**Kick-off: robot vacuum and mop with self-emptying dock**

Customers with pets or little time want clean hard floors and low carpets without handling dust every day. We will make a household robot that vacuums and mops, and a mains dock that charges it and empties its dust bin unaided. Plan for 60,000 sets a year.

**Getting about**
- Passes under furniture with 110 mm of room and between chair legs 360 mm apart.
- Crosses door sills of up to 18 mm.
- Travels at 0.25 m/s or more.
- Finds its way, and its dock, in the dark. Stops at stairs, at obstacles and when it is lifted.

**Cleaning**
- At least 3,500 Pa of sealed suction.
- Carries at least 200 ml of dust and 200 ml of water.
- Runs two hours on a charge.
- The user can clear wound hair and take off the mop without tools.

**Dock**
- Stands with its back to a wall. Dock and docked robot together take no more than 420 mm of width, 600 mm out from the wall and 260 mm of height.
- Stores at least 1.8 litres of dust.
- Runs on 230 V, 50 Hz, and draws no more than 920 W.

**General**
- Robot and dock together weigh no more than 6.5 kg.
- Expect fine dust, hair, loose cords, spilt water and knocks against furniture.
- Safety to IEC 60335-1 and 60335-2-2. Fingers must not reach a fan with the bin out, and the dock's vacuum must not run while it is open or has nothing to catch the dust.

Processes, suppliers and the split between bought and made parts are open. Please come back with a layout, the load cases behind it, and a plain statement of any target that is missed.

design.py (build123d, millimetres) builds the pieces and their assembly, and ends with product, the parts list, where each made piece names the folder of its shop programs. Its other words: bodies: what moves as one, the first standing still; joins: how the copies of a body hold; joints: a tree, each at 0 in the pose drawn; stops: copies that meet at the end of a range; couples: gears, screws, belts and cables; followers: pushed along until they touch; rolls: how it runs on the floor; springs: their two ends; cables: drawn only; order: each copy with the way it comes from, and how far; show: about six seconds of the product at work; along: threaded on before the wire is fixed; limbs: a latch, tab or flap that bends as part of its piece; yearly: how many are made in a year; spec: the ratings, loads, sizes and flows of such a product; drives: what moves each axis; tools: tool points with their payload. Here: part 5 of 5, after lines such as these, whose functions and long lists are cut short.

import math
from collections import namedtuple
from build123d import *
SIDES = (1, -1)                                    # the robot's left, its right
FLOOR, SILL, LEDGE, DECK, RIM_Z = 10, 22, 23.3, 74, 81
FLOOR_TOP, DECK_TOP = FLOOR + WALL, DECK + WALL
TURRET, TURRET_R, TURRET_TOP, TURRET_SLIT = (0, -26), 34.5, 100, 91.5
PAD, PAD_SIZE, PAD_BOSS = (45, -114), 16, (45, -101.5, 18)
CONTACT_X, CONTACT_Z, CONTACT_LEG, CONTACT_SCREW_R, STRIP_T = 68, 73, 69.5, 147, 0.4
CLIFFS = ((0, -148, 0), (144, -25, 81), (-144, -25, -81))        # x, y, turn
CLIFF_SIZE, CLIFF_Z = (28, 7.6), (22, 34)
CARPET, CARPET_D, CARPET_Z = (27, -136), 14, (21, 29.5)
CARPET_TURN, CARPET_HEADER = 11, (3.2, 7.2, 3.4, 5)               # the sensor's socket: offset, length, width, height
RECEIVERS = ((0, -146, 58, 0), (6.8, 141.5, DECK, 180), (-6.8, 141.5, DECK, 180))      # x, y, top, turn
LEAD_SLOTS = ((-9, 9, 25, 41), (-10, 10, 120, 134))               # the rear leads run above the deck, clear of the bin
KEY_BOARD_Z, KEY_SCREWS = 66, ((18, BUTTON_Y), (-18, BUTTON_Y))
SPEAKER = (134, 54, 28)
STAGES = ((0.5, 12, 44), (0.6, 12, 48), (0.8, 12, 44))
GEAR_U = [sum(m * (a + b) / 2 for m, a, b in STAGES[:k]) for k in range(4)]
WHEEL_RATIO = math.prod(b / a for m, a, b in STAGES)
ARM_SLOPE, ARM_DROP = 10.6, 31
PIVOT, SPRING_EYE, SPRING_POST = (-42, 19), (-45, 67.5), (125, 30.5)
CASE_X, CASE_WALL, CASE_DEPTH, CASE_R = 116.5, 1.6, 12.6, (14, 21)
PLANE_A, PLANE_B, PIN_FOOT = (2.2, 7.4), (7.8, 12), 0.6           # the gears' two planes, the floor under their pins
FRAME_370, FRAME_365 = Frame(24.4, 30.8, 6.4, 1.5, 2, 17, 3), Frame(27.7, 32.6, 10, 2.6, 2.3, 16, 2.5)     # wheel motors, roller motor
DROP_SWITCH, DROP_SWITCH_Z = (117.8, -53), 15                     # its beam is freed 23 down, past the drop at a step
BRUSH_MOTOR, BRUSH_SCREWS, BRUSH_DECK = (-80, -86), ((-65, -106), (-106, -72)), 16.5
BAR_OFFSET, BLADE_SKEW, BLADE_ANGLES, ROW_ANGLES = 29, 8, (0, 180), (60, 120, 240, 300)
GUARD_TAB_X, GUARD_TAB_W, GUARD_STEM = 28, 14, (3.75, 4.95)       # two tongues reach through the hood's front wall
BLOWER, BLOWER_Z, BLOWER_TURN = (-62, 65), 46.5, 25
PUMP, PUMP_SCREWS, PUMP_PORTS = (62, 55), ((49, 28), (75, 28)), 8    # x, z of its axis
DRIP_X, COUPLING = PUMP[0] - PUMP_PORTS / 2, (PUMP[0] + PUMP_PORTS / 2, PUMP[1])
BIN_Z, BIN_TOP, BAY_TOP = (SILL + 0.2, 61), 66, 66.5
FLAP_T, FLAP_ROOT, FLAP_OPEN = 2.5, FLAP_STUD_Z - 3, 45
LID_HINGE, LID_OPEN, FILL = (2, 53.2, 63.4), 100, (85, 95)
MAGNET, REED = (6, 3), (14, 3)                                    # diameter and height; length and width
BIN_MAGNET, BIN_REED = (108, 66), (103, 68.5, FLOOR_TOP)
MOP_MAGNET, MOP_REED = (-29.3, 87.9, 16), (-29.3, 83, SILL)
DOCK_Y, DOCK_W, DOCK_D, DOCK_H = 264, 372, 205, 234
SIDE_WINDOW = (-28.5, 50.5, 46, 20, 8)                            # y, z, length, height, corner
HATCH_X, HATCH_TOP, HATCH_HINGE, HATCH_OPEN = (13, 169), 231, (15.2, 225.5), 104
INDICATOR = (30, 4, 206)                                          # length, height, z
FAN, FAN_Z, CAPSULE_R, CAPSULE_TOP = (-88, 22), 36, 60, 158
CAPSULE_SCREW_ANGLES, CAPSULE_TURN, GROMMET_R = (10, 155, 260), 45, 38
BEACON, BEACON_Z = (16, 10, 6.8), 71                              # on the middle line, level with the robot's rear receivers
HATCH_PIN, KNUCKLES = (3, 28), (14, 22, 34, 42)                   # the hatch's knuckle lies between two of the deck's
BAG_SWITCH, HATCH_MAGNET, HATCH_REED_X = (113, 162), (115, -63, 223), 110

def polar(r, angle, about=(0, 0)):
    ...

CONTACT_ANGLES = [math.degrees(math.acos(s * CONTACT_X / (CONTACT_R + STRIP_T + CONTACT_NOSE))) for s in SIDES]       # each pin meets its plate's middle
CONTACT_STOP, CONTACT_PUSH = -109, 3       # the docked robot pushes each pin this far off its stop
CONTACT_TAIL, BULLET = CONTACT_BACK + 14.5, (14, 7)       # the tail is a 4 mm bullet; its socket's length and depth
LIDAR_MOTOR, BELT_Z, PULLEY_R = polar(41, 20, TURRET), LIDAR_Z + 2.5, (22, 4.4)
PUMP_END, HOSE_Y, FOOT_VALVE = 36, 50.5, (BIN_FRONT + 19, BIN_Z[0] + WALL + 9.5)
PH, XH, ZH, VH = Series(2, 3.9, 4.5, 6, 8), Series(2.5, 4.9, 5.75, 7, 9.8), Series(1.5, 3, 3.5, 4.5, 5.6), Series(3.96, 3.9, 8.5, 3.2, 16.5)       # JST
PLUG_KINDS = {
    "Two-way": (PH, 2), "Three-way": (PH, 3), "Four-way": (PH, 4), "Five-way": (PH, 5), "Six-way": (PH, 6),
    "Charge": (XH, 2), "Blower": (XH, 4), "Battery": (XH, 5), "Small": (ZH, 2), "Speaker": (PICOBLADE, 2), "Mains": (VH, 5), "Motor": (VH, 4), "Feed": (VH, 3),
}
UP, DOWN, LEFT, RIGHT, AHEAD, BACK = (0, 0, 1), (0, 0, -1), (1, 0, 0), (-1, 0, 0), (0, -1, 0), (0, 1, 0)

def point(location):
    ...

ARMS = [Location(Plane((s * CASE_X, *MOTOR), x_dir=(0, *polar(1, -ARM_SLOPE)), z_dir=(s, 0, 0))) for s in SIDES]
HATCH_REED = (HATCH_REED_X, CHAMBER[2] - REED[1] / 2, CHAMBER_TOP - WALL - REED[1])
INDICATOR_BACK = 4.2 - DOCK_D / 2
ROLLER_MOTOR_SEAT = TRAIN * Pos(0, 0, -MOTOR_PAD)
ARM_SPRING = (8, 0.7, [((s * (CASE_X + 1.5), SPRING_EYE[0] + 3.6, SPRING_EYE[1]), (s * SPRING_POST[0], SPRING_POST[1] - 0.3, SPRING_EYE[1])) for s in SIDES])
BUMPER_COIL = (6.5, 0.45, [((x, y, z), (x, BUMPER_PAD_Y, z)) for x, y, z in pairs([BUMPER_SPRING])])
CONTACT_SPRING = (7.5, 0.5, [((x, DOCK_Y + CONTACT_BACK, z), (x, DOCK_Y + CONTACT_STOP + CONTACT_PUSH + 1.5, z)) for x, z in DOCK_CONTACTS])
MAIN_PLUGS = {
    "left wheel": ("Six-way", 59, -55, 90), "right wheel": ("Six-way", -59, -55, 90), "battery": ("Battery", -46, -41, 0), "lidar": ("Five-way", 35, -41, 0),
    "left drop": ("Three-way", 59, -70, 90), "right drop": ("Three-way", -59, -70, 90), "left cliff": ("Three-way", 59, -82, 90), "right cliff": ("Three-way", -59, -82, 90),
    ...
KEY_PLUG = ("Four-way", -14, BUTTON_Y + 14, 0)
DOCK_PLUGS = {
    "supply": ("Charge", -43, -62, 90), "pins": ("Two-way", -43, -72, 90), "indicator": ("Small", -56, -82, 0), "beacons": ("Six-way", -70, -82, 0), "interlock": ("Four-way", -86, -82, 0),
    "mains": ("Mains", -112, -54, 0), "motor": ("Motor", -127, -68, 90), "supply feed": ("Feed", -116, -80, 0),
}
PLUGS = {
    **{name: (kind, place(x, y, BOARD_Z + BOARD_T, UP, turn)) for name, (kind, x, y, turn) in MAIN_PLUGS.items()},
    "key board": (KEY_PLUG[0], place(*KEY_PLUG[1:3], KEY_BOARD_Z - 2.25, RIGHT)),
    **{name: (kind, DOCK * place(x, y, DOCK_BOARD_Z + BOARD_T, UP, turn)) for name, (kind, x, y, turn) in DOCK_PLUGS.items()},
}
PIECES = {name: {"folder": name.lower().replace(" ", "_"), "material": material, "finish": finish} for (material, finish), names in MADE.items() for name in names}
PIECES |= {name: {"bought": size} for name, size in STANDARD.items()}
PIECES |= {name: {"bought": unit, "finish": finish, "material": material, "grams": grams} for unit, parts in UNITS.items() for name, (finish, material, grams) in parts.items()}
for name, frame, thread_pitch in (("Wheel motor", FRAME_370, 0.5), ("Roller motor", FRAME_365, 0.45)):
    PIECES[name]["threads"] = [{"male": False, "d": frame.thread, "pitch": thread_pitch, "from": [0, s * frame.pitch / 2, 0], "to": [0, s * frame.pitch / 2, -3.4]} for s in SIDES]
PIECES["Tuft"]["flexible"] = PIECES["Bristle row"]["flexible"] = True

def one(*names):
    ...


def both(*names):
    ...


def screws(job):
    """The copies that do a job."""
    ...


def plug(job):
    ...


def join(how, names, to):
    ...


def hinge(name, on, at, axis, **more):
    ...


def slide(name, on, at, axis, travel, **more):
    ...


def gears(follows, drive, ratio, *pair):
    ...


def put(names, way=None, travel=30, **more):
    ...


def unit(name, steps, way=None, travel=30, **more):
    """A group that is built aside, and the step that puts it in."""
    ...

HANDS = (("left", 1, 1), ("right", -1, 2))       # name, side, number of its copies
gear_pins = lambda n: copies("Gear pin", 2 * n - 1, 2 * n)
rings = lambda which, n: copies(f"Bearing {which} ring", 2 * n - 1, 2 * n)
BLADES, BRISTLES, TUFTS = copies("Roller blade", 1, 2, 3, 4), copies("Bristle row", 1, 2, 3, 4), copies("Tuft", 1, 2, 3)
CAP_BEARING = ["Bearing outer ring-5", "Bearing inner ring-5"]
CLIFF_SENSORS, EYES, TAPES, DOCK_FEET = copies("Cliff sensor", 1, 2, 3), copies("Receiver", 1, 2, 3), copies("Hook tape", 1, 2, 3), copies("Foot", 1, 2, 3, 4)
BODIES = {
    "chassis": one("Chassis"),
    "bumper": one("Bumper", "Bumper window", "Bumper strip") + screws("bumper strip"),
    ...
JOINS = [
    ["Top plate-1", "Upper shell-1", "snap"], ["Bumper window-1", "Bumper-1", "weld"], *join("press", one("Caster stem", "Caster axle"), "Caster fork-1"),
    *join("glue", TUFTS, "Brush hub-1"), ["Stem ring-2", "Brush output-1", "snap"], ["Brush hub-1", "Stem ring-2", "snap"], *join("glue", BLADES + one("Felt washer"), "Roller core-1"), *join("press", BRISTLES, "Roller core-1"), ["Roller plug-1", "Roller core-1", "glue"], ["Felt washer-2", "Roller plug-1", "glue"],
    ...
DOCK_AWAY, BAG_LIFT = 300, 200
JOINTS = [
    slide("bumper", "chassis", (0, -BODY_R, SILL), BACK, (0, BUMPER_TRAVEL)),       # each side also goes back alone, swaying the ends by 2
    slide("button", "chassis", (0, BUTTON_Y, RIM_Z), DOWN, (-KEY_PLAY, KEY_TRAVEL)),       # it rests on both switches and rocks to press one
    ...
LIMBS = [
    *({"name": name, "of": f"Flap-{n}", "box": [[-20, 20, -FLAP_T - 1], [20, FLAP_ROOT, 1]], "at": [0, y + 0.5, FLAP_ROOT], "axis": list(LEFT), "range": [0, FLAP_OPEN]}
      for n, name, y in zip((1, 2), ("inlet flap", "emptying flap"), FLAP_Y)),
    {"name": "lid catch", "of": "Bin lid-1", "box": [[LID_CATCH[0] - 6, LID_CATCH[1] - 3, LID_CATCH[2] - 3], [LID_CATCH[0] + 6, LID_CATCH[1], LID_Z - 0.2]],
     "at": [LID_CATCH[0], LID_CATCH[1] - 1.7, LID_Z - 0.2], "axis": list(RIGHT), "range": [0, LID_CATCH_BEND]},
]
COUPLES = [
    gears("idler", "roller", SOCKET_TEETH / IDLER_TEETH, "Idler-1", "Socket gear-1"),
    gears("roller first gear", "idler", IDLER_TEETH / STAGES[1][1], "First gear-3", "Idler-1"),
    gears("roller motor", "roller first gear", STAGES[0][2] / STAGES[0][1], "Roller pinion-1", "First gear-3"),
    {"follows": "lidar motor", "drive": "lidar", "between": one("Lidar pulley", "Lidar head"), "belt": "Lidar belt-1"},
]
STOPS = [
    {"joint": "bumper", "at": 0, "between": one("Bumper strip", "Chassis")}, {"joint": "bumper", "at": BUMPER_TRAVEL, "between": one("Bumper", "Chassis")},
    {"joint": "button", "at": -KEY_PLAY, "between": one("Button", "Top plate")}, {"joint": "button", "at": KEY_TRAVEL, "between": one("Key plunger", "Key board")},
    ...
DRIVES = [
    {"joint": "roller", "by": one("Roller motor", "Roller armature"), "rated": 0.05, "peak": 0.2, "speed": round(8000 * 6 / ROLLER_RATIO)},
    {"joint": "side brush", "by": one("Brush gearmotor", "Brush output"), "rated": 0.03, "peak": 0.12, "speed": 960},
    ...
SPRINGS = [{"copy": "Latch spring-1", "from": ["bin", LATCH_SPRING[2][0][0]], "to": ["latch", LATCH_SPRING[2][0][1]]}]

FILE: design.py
for (hand, side, n), arm in zip(HANDS, ARMS):
    case, carrier = f"{hand.title()} gearcase-1", f"{hand.title()} carrier-1"
    train = [f"{hand} {name}" for name in ("motor", "first gear", "second gear", "wheel")]
    toothed = [f"{name}-{n}" for name in ("Motor pinion", "First gear", "Second gear", "Output gear")]
    BODIES |= {
        f"{hand} arm": [case, f"Gearcase cover-{n}", f"Wheel motor-{n}", *gear_pins(n), *rings("outer", n), *screws(f"{hand} cover"), *screws(f"{hand} motor")],
        train[0]: [toothed[0], f"Wheel armature-{n}"], train[1]: [toothed[1]], train[2]: [toothed[2]],
        train[3]: [toothed[3], f"Axle-{n}", f"Wheel-{n}", f"Tyre-{n}", *rings("inner", n)],
        f"{hand} pin": [f"Contact pin-{n}", f"Bullet socket-{n}"],
    }
    JOINS += [
        *join("press", [*gear_pins(n), rings("outer", n)[0]], case), [rings("outer", n)[1], f"Gearcase cover-{n}", "press"], [toothed[0], f"Wheel armature-{n}", "press"],
        *join("press", [toothed[3], f"Wheel-{n}", *rings("inner", n)], f"Axle-{n}"), [f"Tyre-{n}", f"Wheel-{n}", "overmould"],
        [f"Pivot pin-{n}", carrier, "press"], [f"Drop switch-{n}", carrier, "glue"], [f"Bullet socket-{n}", f"Contact pin-{n}", "press"],
    ]
    JOINTS += [
        hinge(f"{hand} arm", "chassis", (side * CASE_X, *PIVOT), RIGHT, range=[0, ARM_DROP], lifted=True),
        *(hinge(name, f"{hand} arm", point(arm * Pos(u, 0, PLANE_A[1])), LEFT) for name, u in zip(train, GEAR_U)),
        slide(f"{hand} pin", "dock", CONTACT_SPRING[2][n - 1][1], BACK, (-CONTACT_PUSH, 0), after={"dock": DOCK_AWAY}),
    ]
    COUPLES += [gears(train[k], train[k + 1], STAGES[k][2] / STAGES[k][1], *toothed[k:k + 2]) for k in (2, 1, 0)]
    STOPS += [{"joint": f"{hand} arm", "at": at, "between": [case, carrier]} for at in (0, ARM_DROP)]
    STOPS += [{"joint": f"{hand} pin", "at": -CONTACT_PUSH, "between": [f"Contact pin-{n}", "Panel-1"]}]
    DRIVES += [{"joint": train[3], "by": [f"Wheel motor-{n}", f"Wheel armature-{n}"], "rated": 0.15, "peak": 0.6, "speed": round(4600 * 6 / WHEEL_RATIO)}]
    for name, spring, start, end in (("Arm", ARM_SPRING, f"{hand} arm", "chassis"), ("Bumper", BUMPER_COIL, "chassis", "bumper"), ("Contact", CONTACT_SPRING, "dock", f"{hand} pin")):
        SPRINGS += [{"copy": f"{name} spring-{n}", "from": [start, spring[2][n - 1][0]], "to": [end, spring[2][n - 1][1]]}]


# ---- Order of assembly
def gearbox_steps(case, n, motor, pinion, job, out, inward):
    """The start of a gearbox: pins, motor, pinion and first gear."""
    return [put(case), put(gear_pins(n), out), put(motor, inward, 50), put(screws(job), out), put(pinion, out), put(f"First gear-{n}", out)]


def wheel_module(hand, side, n):
    out, inward = (side, 0, 0), (-side, 0, 0)
    bearings = list(zip(rings("outer", n), rings("inner", n)))
    axle = [put(f"Axle-{n}"), put(f"Output gear-{n}", out), put(bearings[0], inward), put(bearings[1], out)]       # the press bears on the inner rings
    arm = [
        *gearbox_steps(f"{hand.title()} gearcase-1", n, [f"Wheel motor-{n}", f"Wheel armature-{n}"], f"Motor pinion-{n}", f"{hand} motor", out, inward),
        *unit(f"{hand} axle", axle, out, 40), put(f"Second gear-{n}", out), put(f"Gearcase cover-{n}", out), put(screws(f"{hand} cover"), out),
        *unit(f"{hand} wheel", [put(f"Wheel-{n}"), put(f"Tyre-{n}", inward)], inward, 60),
    ]
    module = [put(f"{hand.title()} carrier-1"), put(f"Drop switch-{n}", UP, 50), *unit(f"{hand} arm", arm, UP, 90), put(f"Pivot pin-{n}", out)]
    return [*unit(f"{hand} wheel module", module, DOWN, 90), put(screws(f"{hand} carrier"), DOWN), put(f"Arm spring-{n}", UP)]


ROLLER_GEARBOX = [
    *gearbox_steps("Roller gearcase-1", 3, one("Roller motor", "Roller armature"), "Roller pinion-1", "roller motor", RIGHT, LEFT),
    *unit("socket gear", [put("Socket gear-1"), put(one("Socket outer ring", "Socket inner ring"), LEFT), put(one("Tail outer ring", "Tail inner ring"), RIGHT)], RIGHT),
    put("Idler-1", RIGHT), put("Roller gear cover-1", RIGHT), put(screws("roller cover"), RIGHT),
]
ROLLER_MODULE = [put("Roller housing-1"), *unit("roller gearbox", ROLLER_GEARBOX, UP, 70), put(screws("roller gearcase"), RIGHT), put("Port gasket-1", BACK)]
BRUSH_ROLLER = [
    put("Roller core-1"), put("Roller plug-1", LEFT), put("Felt washer-1", RIGHT), put("Felt washer-2", LEFT),
    *(put(BLADES[2 * k:2 * k + 2], (0, *polar(1, a))) for k, a in enumerate(BLADE_ANGLES)),
    *(put(row, (0, *polar(1, a))) for row, a in zip(BRISTLES, ROW_ANGLES)), put(CAP_BEARING, LEFT), put("Roller cap-1", LEFT),
]
LIDAR = [put(one("Lidar base", "Lidar head")), put(one("Lidar motor", "Lidar pulley"), DOWN), put("Lidar belt-1", in_place="wound")]
SHELL = [
    put("Upper shell-1"), *unit("lidar", LIDAR, DOWN, 90), put(screws("lidar"), DOWN), put("Turret cap-1", UP, 40), put(screws("turret cap"), UP),
    *unit("key board", [put("Key board-1"), *(put([f"Key switch-{n}", f"Key plunger-{n}"], UP) for n in (1, 2)), put(plug("key board"), DOWN)], DOWN, 60),
    put(screws("key board"), DOWN), put(EYES, DOWN, 60),
    *(put(f"Rear contact-{n}", (*polar(1, a), 0)) for n, a in enumerate(CONTACT_ANGLES, 1)), put(screws("rear contacts"), DOWN),
]
BIN = [
    put("Bin-1"), put("Magnet-1", DOWN), put("Flap-1", path=[[0, 10, 0], [0, 0, 50]]), put("Flap-2", BACK), put("Tank grommet-1", AHEAD), put("Filter gasket-1", UP, 50),
    *unit("dip hose", [put("Dip hose-1"), put("Foot valve-1", DOWN)], path=[[0, 10, 0], [0, 0, 50]]),
    put("Latch spring-1", UP), put("Bin latch-1", UP), put("Bin cover-1", UP), put("Filter-1", UP, 50), put("Fill plug-1", UP),
    *unit("bin lid", [put("Bin lid-1"), put("Lid gasket-1", DOWN)], UP), put("Lid pin-1", RIGHT, 120),
]
DOCK_AIR = [
    put("Air box-1", UP), put("Floor gasket-1", UP), *unit("chamber", [put("Bag chamber-1"), put(one("Bag switch", "Bag plunger"), AHEAD), put("Reed switch-3", AHEAD)], UP),
    put(screws("chamber"), UP, 200), put("Chamber gasket-1", UP), put("Inlet gasket-1", path=[[0, 20, 0], [0, 0, 70]]),
    put("Lower mount-1", UP), put(one("Dock motor", "Dock rotor"), UP), put("Upper mount-1", UP),
    *unit("capsule", [put("Capsule-1"), put("Exhaust filter-1", (*polar(1, CAPSULE_TURN + 90), 0))], UP, 140), put(screws("capsule"), UP), put("Grommet-1", UP),
]
DOCK_FRONT = [
    put("Front shell-1"), put("Left window-1", RIGHT), put("Side beacon-1", RIGHT), put("Right window-1", LEFT), put("Side beacon-2", LEFT), put("Panel-1", BACK, 130),
    put("Front beacon-1", BACK), put(both("Contact pin"), BACK, 60), put(both("Contact spring"), BACK, 50), put(both("Contact cap"), BACK), put(screws("contact caps"), BACK), put(both("Bullet socket"), BACK),
    *unit("duct", [put("Duct front-1"), put("Duct back-1", BACK)], BACK, 60), put(screws("duct"), BACK), put("Nozzle seal-1", AHEAD),
]
DOCK_STEPS = [
    put("Dock base-1"), *DOCK_AIR, *unit("dock board", [put("Dock board-1"), put([plug(job) for job in DOCK_PLUGS], UP)], UP), put(screws("dock board"), UP),
    put("Supply-1", UP), put(screws("supply"), UP), *unit("dock front", DOCK_FRONT, AHEAD, 120), put(screws("front shell"), DOWN),
    *unit("dock back", [put("Rear shell-1"), put("Mains inlet-1", AHEAD), put(screws("inlet"), AHEAD)], BACK, 120), put(screws("rear shell"), DOWN), put(DOCK_FEET, DOWN),
    put("Dock rim-1", UP), put("Indicator-1", AHEAD), put("Dock deck-1", UP, 80), put(screws("deck"), UP), put("Motor filter-1", UP, 210), put("Bag grille-1", UP, 210), put("Bag-1", UP, BAG_LIFT),
    *unit("hatch", [put("Hatch-1"), put("Chamber gasket-2", DOWN), put("Magnet-3", DOWN)], UP), *(put(f"Hatch pin-{n}", path=[[0, s * (HATCH_PIN[1] + 1), 0], [-8, 0, 0], [0, 0, 20]]) for _, s, n in HANDS),
]
ORDER = [
    put("Chassis-1"), *unit("caster", [put("Caster fork-1"), put("Caster wheel-1", DOWN), put("Caster axle-1", LEFT, 40), put("Caster stem-1", UP), put("Stem ring-1", UP)], DOWN, 40),
    put(both("Charging pad"), UP, 70), put(screws("charging pads"), UP), put(CLIFF_SENSORS, UP, 65), put("Carpet sensor-1", DOWN), put(both("Bumper switch"), UP, 55), put("Speaker-1", UP, 55), put(both("Reed switch"), UP, 65),
    put("Battery-1", UP, 70), *unit("strap", [put("Battery strap-1"), put("Battery pad-1", DOWN)], UP, 50), put(screws("strap"), UP),
    put(one("Brush gearmotor", "Brush output"), UP, 70), put(screws("side brush"), UP), put("Counterweight-1", UP, 60), put(screws("counterweight"), UP),
    *unit("main board", [put("Main board-1"), put([plug(job) for job in MAIN_PLUGS], UP)], UP, 40), put(screws("main board"), UP),
    *unit("roller module", ROLLER_MODULE, DOWN, 80), put(screws("roller housing"), DOWN), *(step for hand in HANDS for step in wheel_module(*hand)),
    *unit("fan duct", [put("Fan duct-1"), put("Port gasket-2", BACK), put("Fan seal-1", UP)], UP, 60), put(screws("fan duct"), UP),
    *unit("blower", [put(one("Blower housing", "Blower impeller")), put("Exhaust foam-1", (*polar(-1, BLOWER_TURN), 0))], UP, 40), put(screws("blower"), UP),
    *unit("pump", [put("Pump-1"), put("Inlet hose-1", BACK), put("Coupling-1", BACK)], UP, 40), put(screws("pump"), UP), put("Drip hose-1", in_place="threaded"),
    put(both("Bumper spring"), UP), *unit("bin", BIN, BACK, 120),
    *unit("shell", SHELL, UP, 70), put(screws("shell"), DOWN), put("Button-1", UP), put("Top plate-1", UP),
    *unit("bumper", [put("Bumper-1"), put("Bumper window-1", BACK)], AHEAD, 180), put("Bumper strip-1", DOWN), put(screws("bumper strip"), DOWN),
    put("Stem ring-2", DOWN), *unit("side brush", [put("Brush hub-1"), put(TUFTS, UP)], DOWN),
    *unit("roller", BRUSH_ROLLER, path=[[4.6, 0, 0], [0, 0, -50]]),
    *unit("guard", [put("Guard-1"), put("Scraper-1", DOWN), put("Scraper bar-1", DOWN), put(screws("scraper"), DOWN)],
          turn={"at": [0, GUARD_STEM[0], FLOOR_TOP], "axis": list(RIGHT), "angle": 12}, path=[[0, 2.2, -0.3], [0, 0, -40]]),
    *unit("mop", [put("Mop carrier-1"), put("Magnet-2", UP), put(TAPES, DOWN), *unit("cloth", [put("Mop cloth-1"), put("Binding-1", AHEAD)], LEFT, 280)], DOWN),
    *unit("dock", DOCK_STEPS, BACK, 60),
]


# ---- Leads
POWER, SIGNAL, MAINS, PLUS, MINUS = ("red", "black"), ("red", "black", "yellow"), ("brown", "blue"), ("red",), ("black",)
TWO_SIGNALS = (*SIGNAL, "green")


def lead(wires, d, start, *corners, on="chassis", to=None):
    """Wires side by side from a plug, bent round each corner as widely as the runs allow. Their last bend rides on the body that they go to."""
    kind, seat = PLUGS[start]
    mouth = Vector(point(seat * Pos(0, 0, PLUG_KINDS[kind][0].height)))
    path = [mouth, *(Vector(*c) + Vector(0, DOCK_Y * (on == "dock")) if len(c) == 3 else Vector(mouth.X, mouth.Y, *c) for c in corners)]
    runs = [(b - a).normalized() for a, b in zip(path, path[1:])]
    slopes = [0, *(math.tan(math.radians(a.get_angle(b)) / 2) for a, b in zip(runs, runs[1:])), 0]
    radii = [min((b - a).length / (p + q), 4.4 * d + len(wires)) - 0.05 for a, b, p, q in zip(path, path[1:], slopes, slopes[1:])]
    across = seat.x_axis.direction
    points = [(path[0], runs[0], across)]
    for k, (before, after) in enumerate(zip(runs, runs[1:]), 1):
        reach = min(radii[k - 1], radii[k]) * slopes[k]
        points.append((path[k] - before * reach, before, across))
        across -= (before + after) * across.dot(after) / (1 + before.dot(after))
        points.append((path[k] + after * reach, after, across))
    points.append((path[-1], runs[-1], across))
    points = [p for p, after in zip(points, [*points[1:], None]) if p is points[0] or not after or (after[0] - p[0]).length > 0.5]
    through = lambda aside: [[to if to and k >= len(points) - 3 else on, [round(v, 2) for v in at + side * aside], [round(v, 3) for v in run]] for k, (at, run, side) in enumerate(points)]
    return [{"d": d, "finish": f"{colour} rubber", "through": through((n - (len(wires) - 1) / 2) * d)} for n, colour in enumerate(wires)]


LOW_RUN, HIGH_RUN = 57.8, DECK_TOP + 1.1       # the leads to the rear pass under the lidar, then above the deck


def slack(out, back, y, z):
    """A loop over the main board: the upper shell is held 100 above the chassis while its leads are plugged in."""
    return [z], (out, y, z), (back, y, z)


def over_deck(x):
    return (x, -36, LOW_RUN), (x, 8, LOW_RUN), (x, LEAD_SLOTS[0][3] - 3, HIGH_RUN)


ROLLER_TAGS = [point(ROLLER_MOTOR_SEAT * Pos(0, s * 6, -FRAME_365.length - 2.4)) for s in SIDES]
CONTACT_WAYS = [[(*polar(r, a), z) for r, z in ((62, HIGH_RUN), (121, HIGH_RUN), (136, CONTACT_LEG - STRIP_T / 2), (CONTACT_SCREW_R - 4.5, CONTACT_LEG - STRIP_T / 2))] for a in CONTACT_ANGLES]
CARPET_SOCKET, SOCKET_END_Y = polar(CARPET_HEADER[0], 90 + CARPET_TURN, CARPET), CONTACT_TAIL - BULLET[1] + BULLET[0]
# Supply rails
#   mains    230 V, 4.2 A    inlet -> dock board (fuse T6.3 A, X2 capacitor) -> 12 A relay -> dock motor, and -> power supply
#   charge   20 V, 1 A       power supply -> dock board (a switch, open while the fan runs) -> contact pins -> rear contacts (or the nose pads) -> charger chip (0.83 A, 16.8 V, pack's thermistor)
#   battery  14.4 V, 5 A     pack (protection, thermistor) -> fuse 6.3 A -> motor switch -> wheel bridges, roller, side brush, blower
#   logic    12 to 20 V      battery or dock, through a diode each -> latch (set by the power key or the dock, held by the controller) -> step-down
#   5 V      1.5 A           step-down -> lidar (switched), lidar motor, pump, speaker
#   3.3 V    0.7 A           regulator from 5 V -> controller, mapping computer with its radio, encoders, sensors, keys
# Loads and inputs, each on the plug of its name
#   wheel motors (1.2 A peak): one H-bridge each; their Hall encoders share the six-way leads
#   roller (2 A peak), side brush, pump, lidar motor, speaker: low-side MOSFETs, the first two with a shunt that shows a jam; the blower has its own driver and takes a PWM line
#   cliff, bumper and drop sensors: controller inputs, their lamps pulsed so that daylight is subtracted; carpet sensor, receivers, bin and mop reeds: controller inputs
#   lidar: a serial line to the mapping computer; at the power key the controller opens the motor switch, stops all drives and lets the latch go
#   dock: its controller drives the relay, the charging switch, the four beacon LEDs and the indicator; the bag switch and the hatch's reed lie in series with the relay's coil
LEADS = [
    *(cable for hand, s, n in HANDS for cable in (
        lead((*POWER, "orange", "brown", "yellow", "green"), 1, f"{hand} wheel", [68], (s * 82, -46.6, 68), (s * 82, -46.6, 52), to=f"{hand} arm"),
        lead(SIGNAL, 0.9, f"{hand} drop", [64], (s * 77, -52, 64), (s * 77, -50, 22), (s * 100, -53, 19), (s * (DROP_SWITCH[0] - 6), DROP_SWITCH[1], DROP_SWITCH_Z + 3)),
        lead(SIGNAL, 0.9, f"{hand} cliff", [71], (s * 66, -57, 71), (s * 128, -57, 71), (s * CLIFFS[1][0], -48, 71), (s * CLIFFS[1][0], -28, 60), (s * CLIFFS[1][0], -25, CLIFF_Z[1] + 1.6)),
        lead(SIGNAL, 0.9, f"{hand} bumper", [67], (s * 66, -131, 67), (s * 66, -131, LEDGE + 8.5)),
        lead((PLUS, MINUS)[n - 1], 1.2, "roller", [LOW_RUN], (-29, ROLLER_TAGS[n - 1][1], LOW_RUN), ROLLER_TAGS[n - 1]),
    )),
    lead(PLUS, 1.4, "pads", [58], (70, -104, 58), (70, -104, 27), (*PAD_BOSS[:2], 27), (*PAD_BOSS[:2], 20.3)),
    lead(MINUS, 1.4, "pads", [58], (70, -100, 58), (70, -100, 37), (-PAD_BOSS[0], PAD_BOSS[1], 37), (-PAD_BOSS[0], PAD_BOSS[1], 20.3)),
    lead(TWO_SIGNALS, 0.9, "keys", *slack(-33, -47, -62, 58), (-47, KEY_PLUG[2], KEY_BOARD_Z - 2.25), (KEY_PLUG[1] - PH.height, KEY_PLUG[2], KEY_BOARD_Z - 2.25)),
    lead(SIGNAL, 0.9, "front cliff", [64], (-10, -148, 64), (-10, -148, CLIFF_Z[1] + 1.6)),
    lead(SIGNAL, 0.9, "front receiver", *slack(8, -2, -64, 59.5), (0, -122, 59.5), (0, -133, 65), (0, RECEIVERS[0][1], 65), (0, *RECEIVERS[0][1:3])),
    lead(TWO_SIGNALS, 0.9, "carpet", [60], (*CARPET_SOCKET, 60), (*CARPET_SOCKET, CARPET_Z[1] + CARPET_HEADER[3])),
    lead(POWER, 1.1, "side brush", [63], (*BRUSH_MOTOR, 63), (*BRUSH_MOTOR, BRUSH_DECK + 38)),
    lead(("red", "red", "white", "black", "black"), 1.4, "battery", [62], (-46, -21, 62), (-46, -21, 29), (-46, -49.6, 29)),
    lead(SIGNAL, 0.9, "lidar", *slack(36, 49, -102, 58.5), (49, -37, 61.5), (*polar(27, -24, TURRET), 61.5)),
    lead(POWER, 0.9, "lidar", *slack(29, 41, -94, 55.5), (41, -34, 55.5), (*polar(12.2, -85, LIDAR_MOTOR), 55.5)),
    lead(TWO_SIGNALS, 1.2, "blower", [LOW_RUN], (-18, 8, LOW_RUN), (-20, 36, 68.5), (*polar(34.5, -35, BLOWER), 68.5)),
    *(lead(SIGNAL, 0.9, "rear receiver", *slack(-26 - s * 1.5, -14 + s * 1.5, -88 - s * 3, 55.5), *over_deck(s * 1.6), (s * 5, 120, HIGH_RUN), (s * 6, 133.5, DECK - 3.5), (x, y - 2.3, DECK - 3.5))
      for s, (x, y, _, _) in zip(SIDES, RECEIVERS[1:])),
    *(lead(pole, 1.4, "rear contacts", *slack(22 + s, 12 - s, -90 - s * 2, 56.5), *over_deck(s * 5.5), *way) for pole, s, way in zip((PLUS, MINUS), SIDES, CONTACT_WAYS)),
    lead(POWER, 0.9, "presence", [56], (12, 10, LOW_RUN), (42, 51.5, 64), (104.4, 51.5, 64), (104.4, 51.5, 13.5), (104.4, BIN_REED[1] - REED[1] / 2, 13.5)),
    lead(POWER, 0.9, "presence", [55], (-25, 8, LOW_RUN), (-27.5, 50.5, LOW_RUN), (-27.5, 50.5, SILL + 1.5), (MOP_REED[0], MOP_REED[1] - REED[0] / 2, SILL + 1.5)),
    lead(POWER, 0.9, "pump", [LOW_RUN], (18.5, 7, LOW_RUN), (PUMP[0] - 6, 7, PUMP[1])),
    lead(POWER, 0.9, "speaker", [60], (64, -20, 60), (85, 10, 60), (85, 52, 60), (*SPEAKER[:2], 60), (*SPEAKER[:2], SPEAKER[2] + 1)),
    *(lead([colour], 2.2, "mains", [52 + 3 * s], (-20 + 3 * s, -50, 52 + 3 * s), (s * 7, 20, 50), (s * 7, 69.7, 50), on="dock") for s, colour in zip(SIDES, MAINS)),
    lead(MAINS, 2.2, "motor", [176], (*polar(GROMMET_R, CAPSULE_TURN - 90, FAN), 176), (*polar(GROMMET_R, CAPSULE_TURN - 90, FAN), FAN_Z + 95), on="dock"),
    lead(MAINS, 1.8, "supply feed", [44], (-34, -55, 44), (36, -55, 49), (66, -73, 49), (66, -73, 38), on="dock"),
    lead(POWER, 1.4, "supply", [40], (-30, -57, 40), (33, -56.5, 44), (62, -80, 46), (62, -80, 38), on="dock"),
    lead(PLUS, 1.4, "pins", [62], (-28, -57, 73), (CONTACT_X, -57, 73), (CONTACT_X, SOCKET_END_Y, CONTACT_Z), on="dock", to="left pin"),
    lead(MINUS, 1.4, "pins", [60], (-50, -53, CONTACT_Z), (-CONTACT_X, -53, CONTACT_Z), (-CONTACT_X, SOCKET_END_Y, CONTACT_Z), on="dock", to="right pin"),
    lead(POWER, 0.9, "indicator", [INDICATOR[2]], (0, -82, INDICATOR[2]), (0, INDICATOR_BACK, INDICATOR[2]), on="dock"),
    lead(SIGNAL, 0.9, "beacons", [36], (-42, -85.7, 58), (-42, -85.7, 88), (0, -85.7, 88), (0, -85.7, BEACON_Z + BEACON[1] / 2), on="dock"),
    lead(POWER, 0.9, "interlock", [92], (-40, -56.5, 92), (BAG_SWITCH[0], -56.5, 92), (BAG_SWITCH[0], -56.5, BAG_SWITCH[1] - 6.5), on="dock"),
    lead(POWER, 0.9, "interlock", [96], (-40, -56.5, 96), (66, -56.5, 96), (66, -56.5, 206), (84, HATCH_REED[1], HATCH_REED[2] + 1.5), (HATCH_REED[0] - REED[0] / 2, HATCH_REED[1], HATCH_REED[2] + 1.5), on="dock"),
    lead(POWER, 0.9, "beacons", [SIDE_WINDOW[1]], (-140, -76, SIDE_WINDOW[1]), (-167, -52, SIDE_WINDOW[1]), (-167, SIDE_WINDOW[0] - 1.5, SIDE_WINDOW[1]), on="dock"),
    lead(POWER, 0.9, "beacons", [30], (-34, -57, 58), (140, -57, 58), (167, -50, SIDE_WINDOW[1]), (167, SIDE_WINDOW[0] - 1.5, SIDE_WINDOW[1]), on="dock"),
]

product = {
    "name": "Robot vacuum and mop with self-emptying dock",
    "yearly": 60000,
    "pieces": PIECES,
    "bodies": BODIES,
    "joins": JOINS,
    "joints": JOINTS,
    "limbs": LIMBS,
    "stops": STOPS,
    "couples": COUPLES,
    "followers": [{"joint": f"{hand} pin", "between": [f"Contact pin-{n}", f"Rear contact-{n}"], "toward": -1} for hand, _, n in HANDS]
    + [{"joint": "bag plunger", "between": one("Bag plunger", "Bag"), "toward": 1}],
    "springs": SPRINGS,
    "drives": DRIVES,
    "tools": [{"on": "Bin-1", "at": [*FILL, BIN_Z[0] + 20], "payload_kg": 0.25}],
    "rolls": {"along": list(AHEAD), "wheels": [["left wheel", "Tyre-1"], ["right wheel", "Tyre-2"], ["caster wheel", "Caster wheel-1"]]},
    "cables": [wire for wires in LEADS for wire in wires],
    "order": ORDER,
    "show": [
        {"move": {"roll": DOCK_AWAY, "dock": DOCK_AWAY, "roller": 2160, "side brush": 1440, "lidar": 1080, "blower": 3600, "inlet flap": FLAP_OPEN}, "seconds": 2.5, "steady": True},
        {"move": {"roll": 0, "dock": 0, "roller": 4320, "side brush": 2880, "lidar": 2160, "blower": 7200}, "seconds": 2.5, "steady": True},
        {"move": {"dock fan": 3600, "emptying flap": FLAP_OPEN}, "seconds": 0.5, "steady": True},
        {"move": {"hatch": HATCH_OPEN, "inlet flap": 0, "emptying flap": 0}, "seconds": 1},
    ],
    "spec": {
        "size": [374, 530, DOCK_H], "volts": 230, "watts": 920, "run_hours": 2,
        "grams": 5500,
        "flows": [{"of": "water", "bar": 0.1, "in": [COUPLING[0], FOOT_VALVE[0], FOOT_VALVE[1] - 5], "out": [DRIP_X, 83, 16], "bore": 1.2}],
    },
}
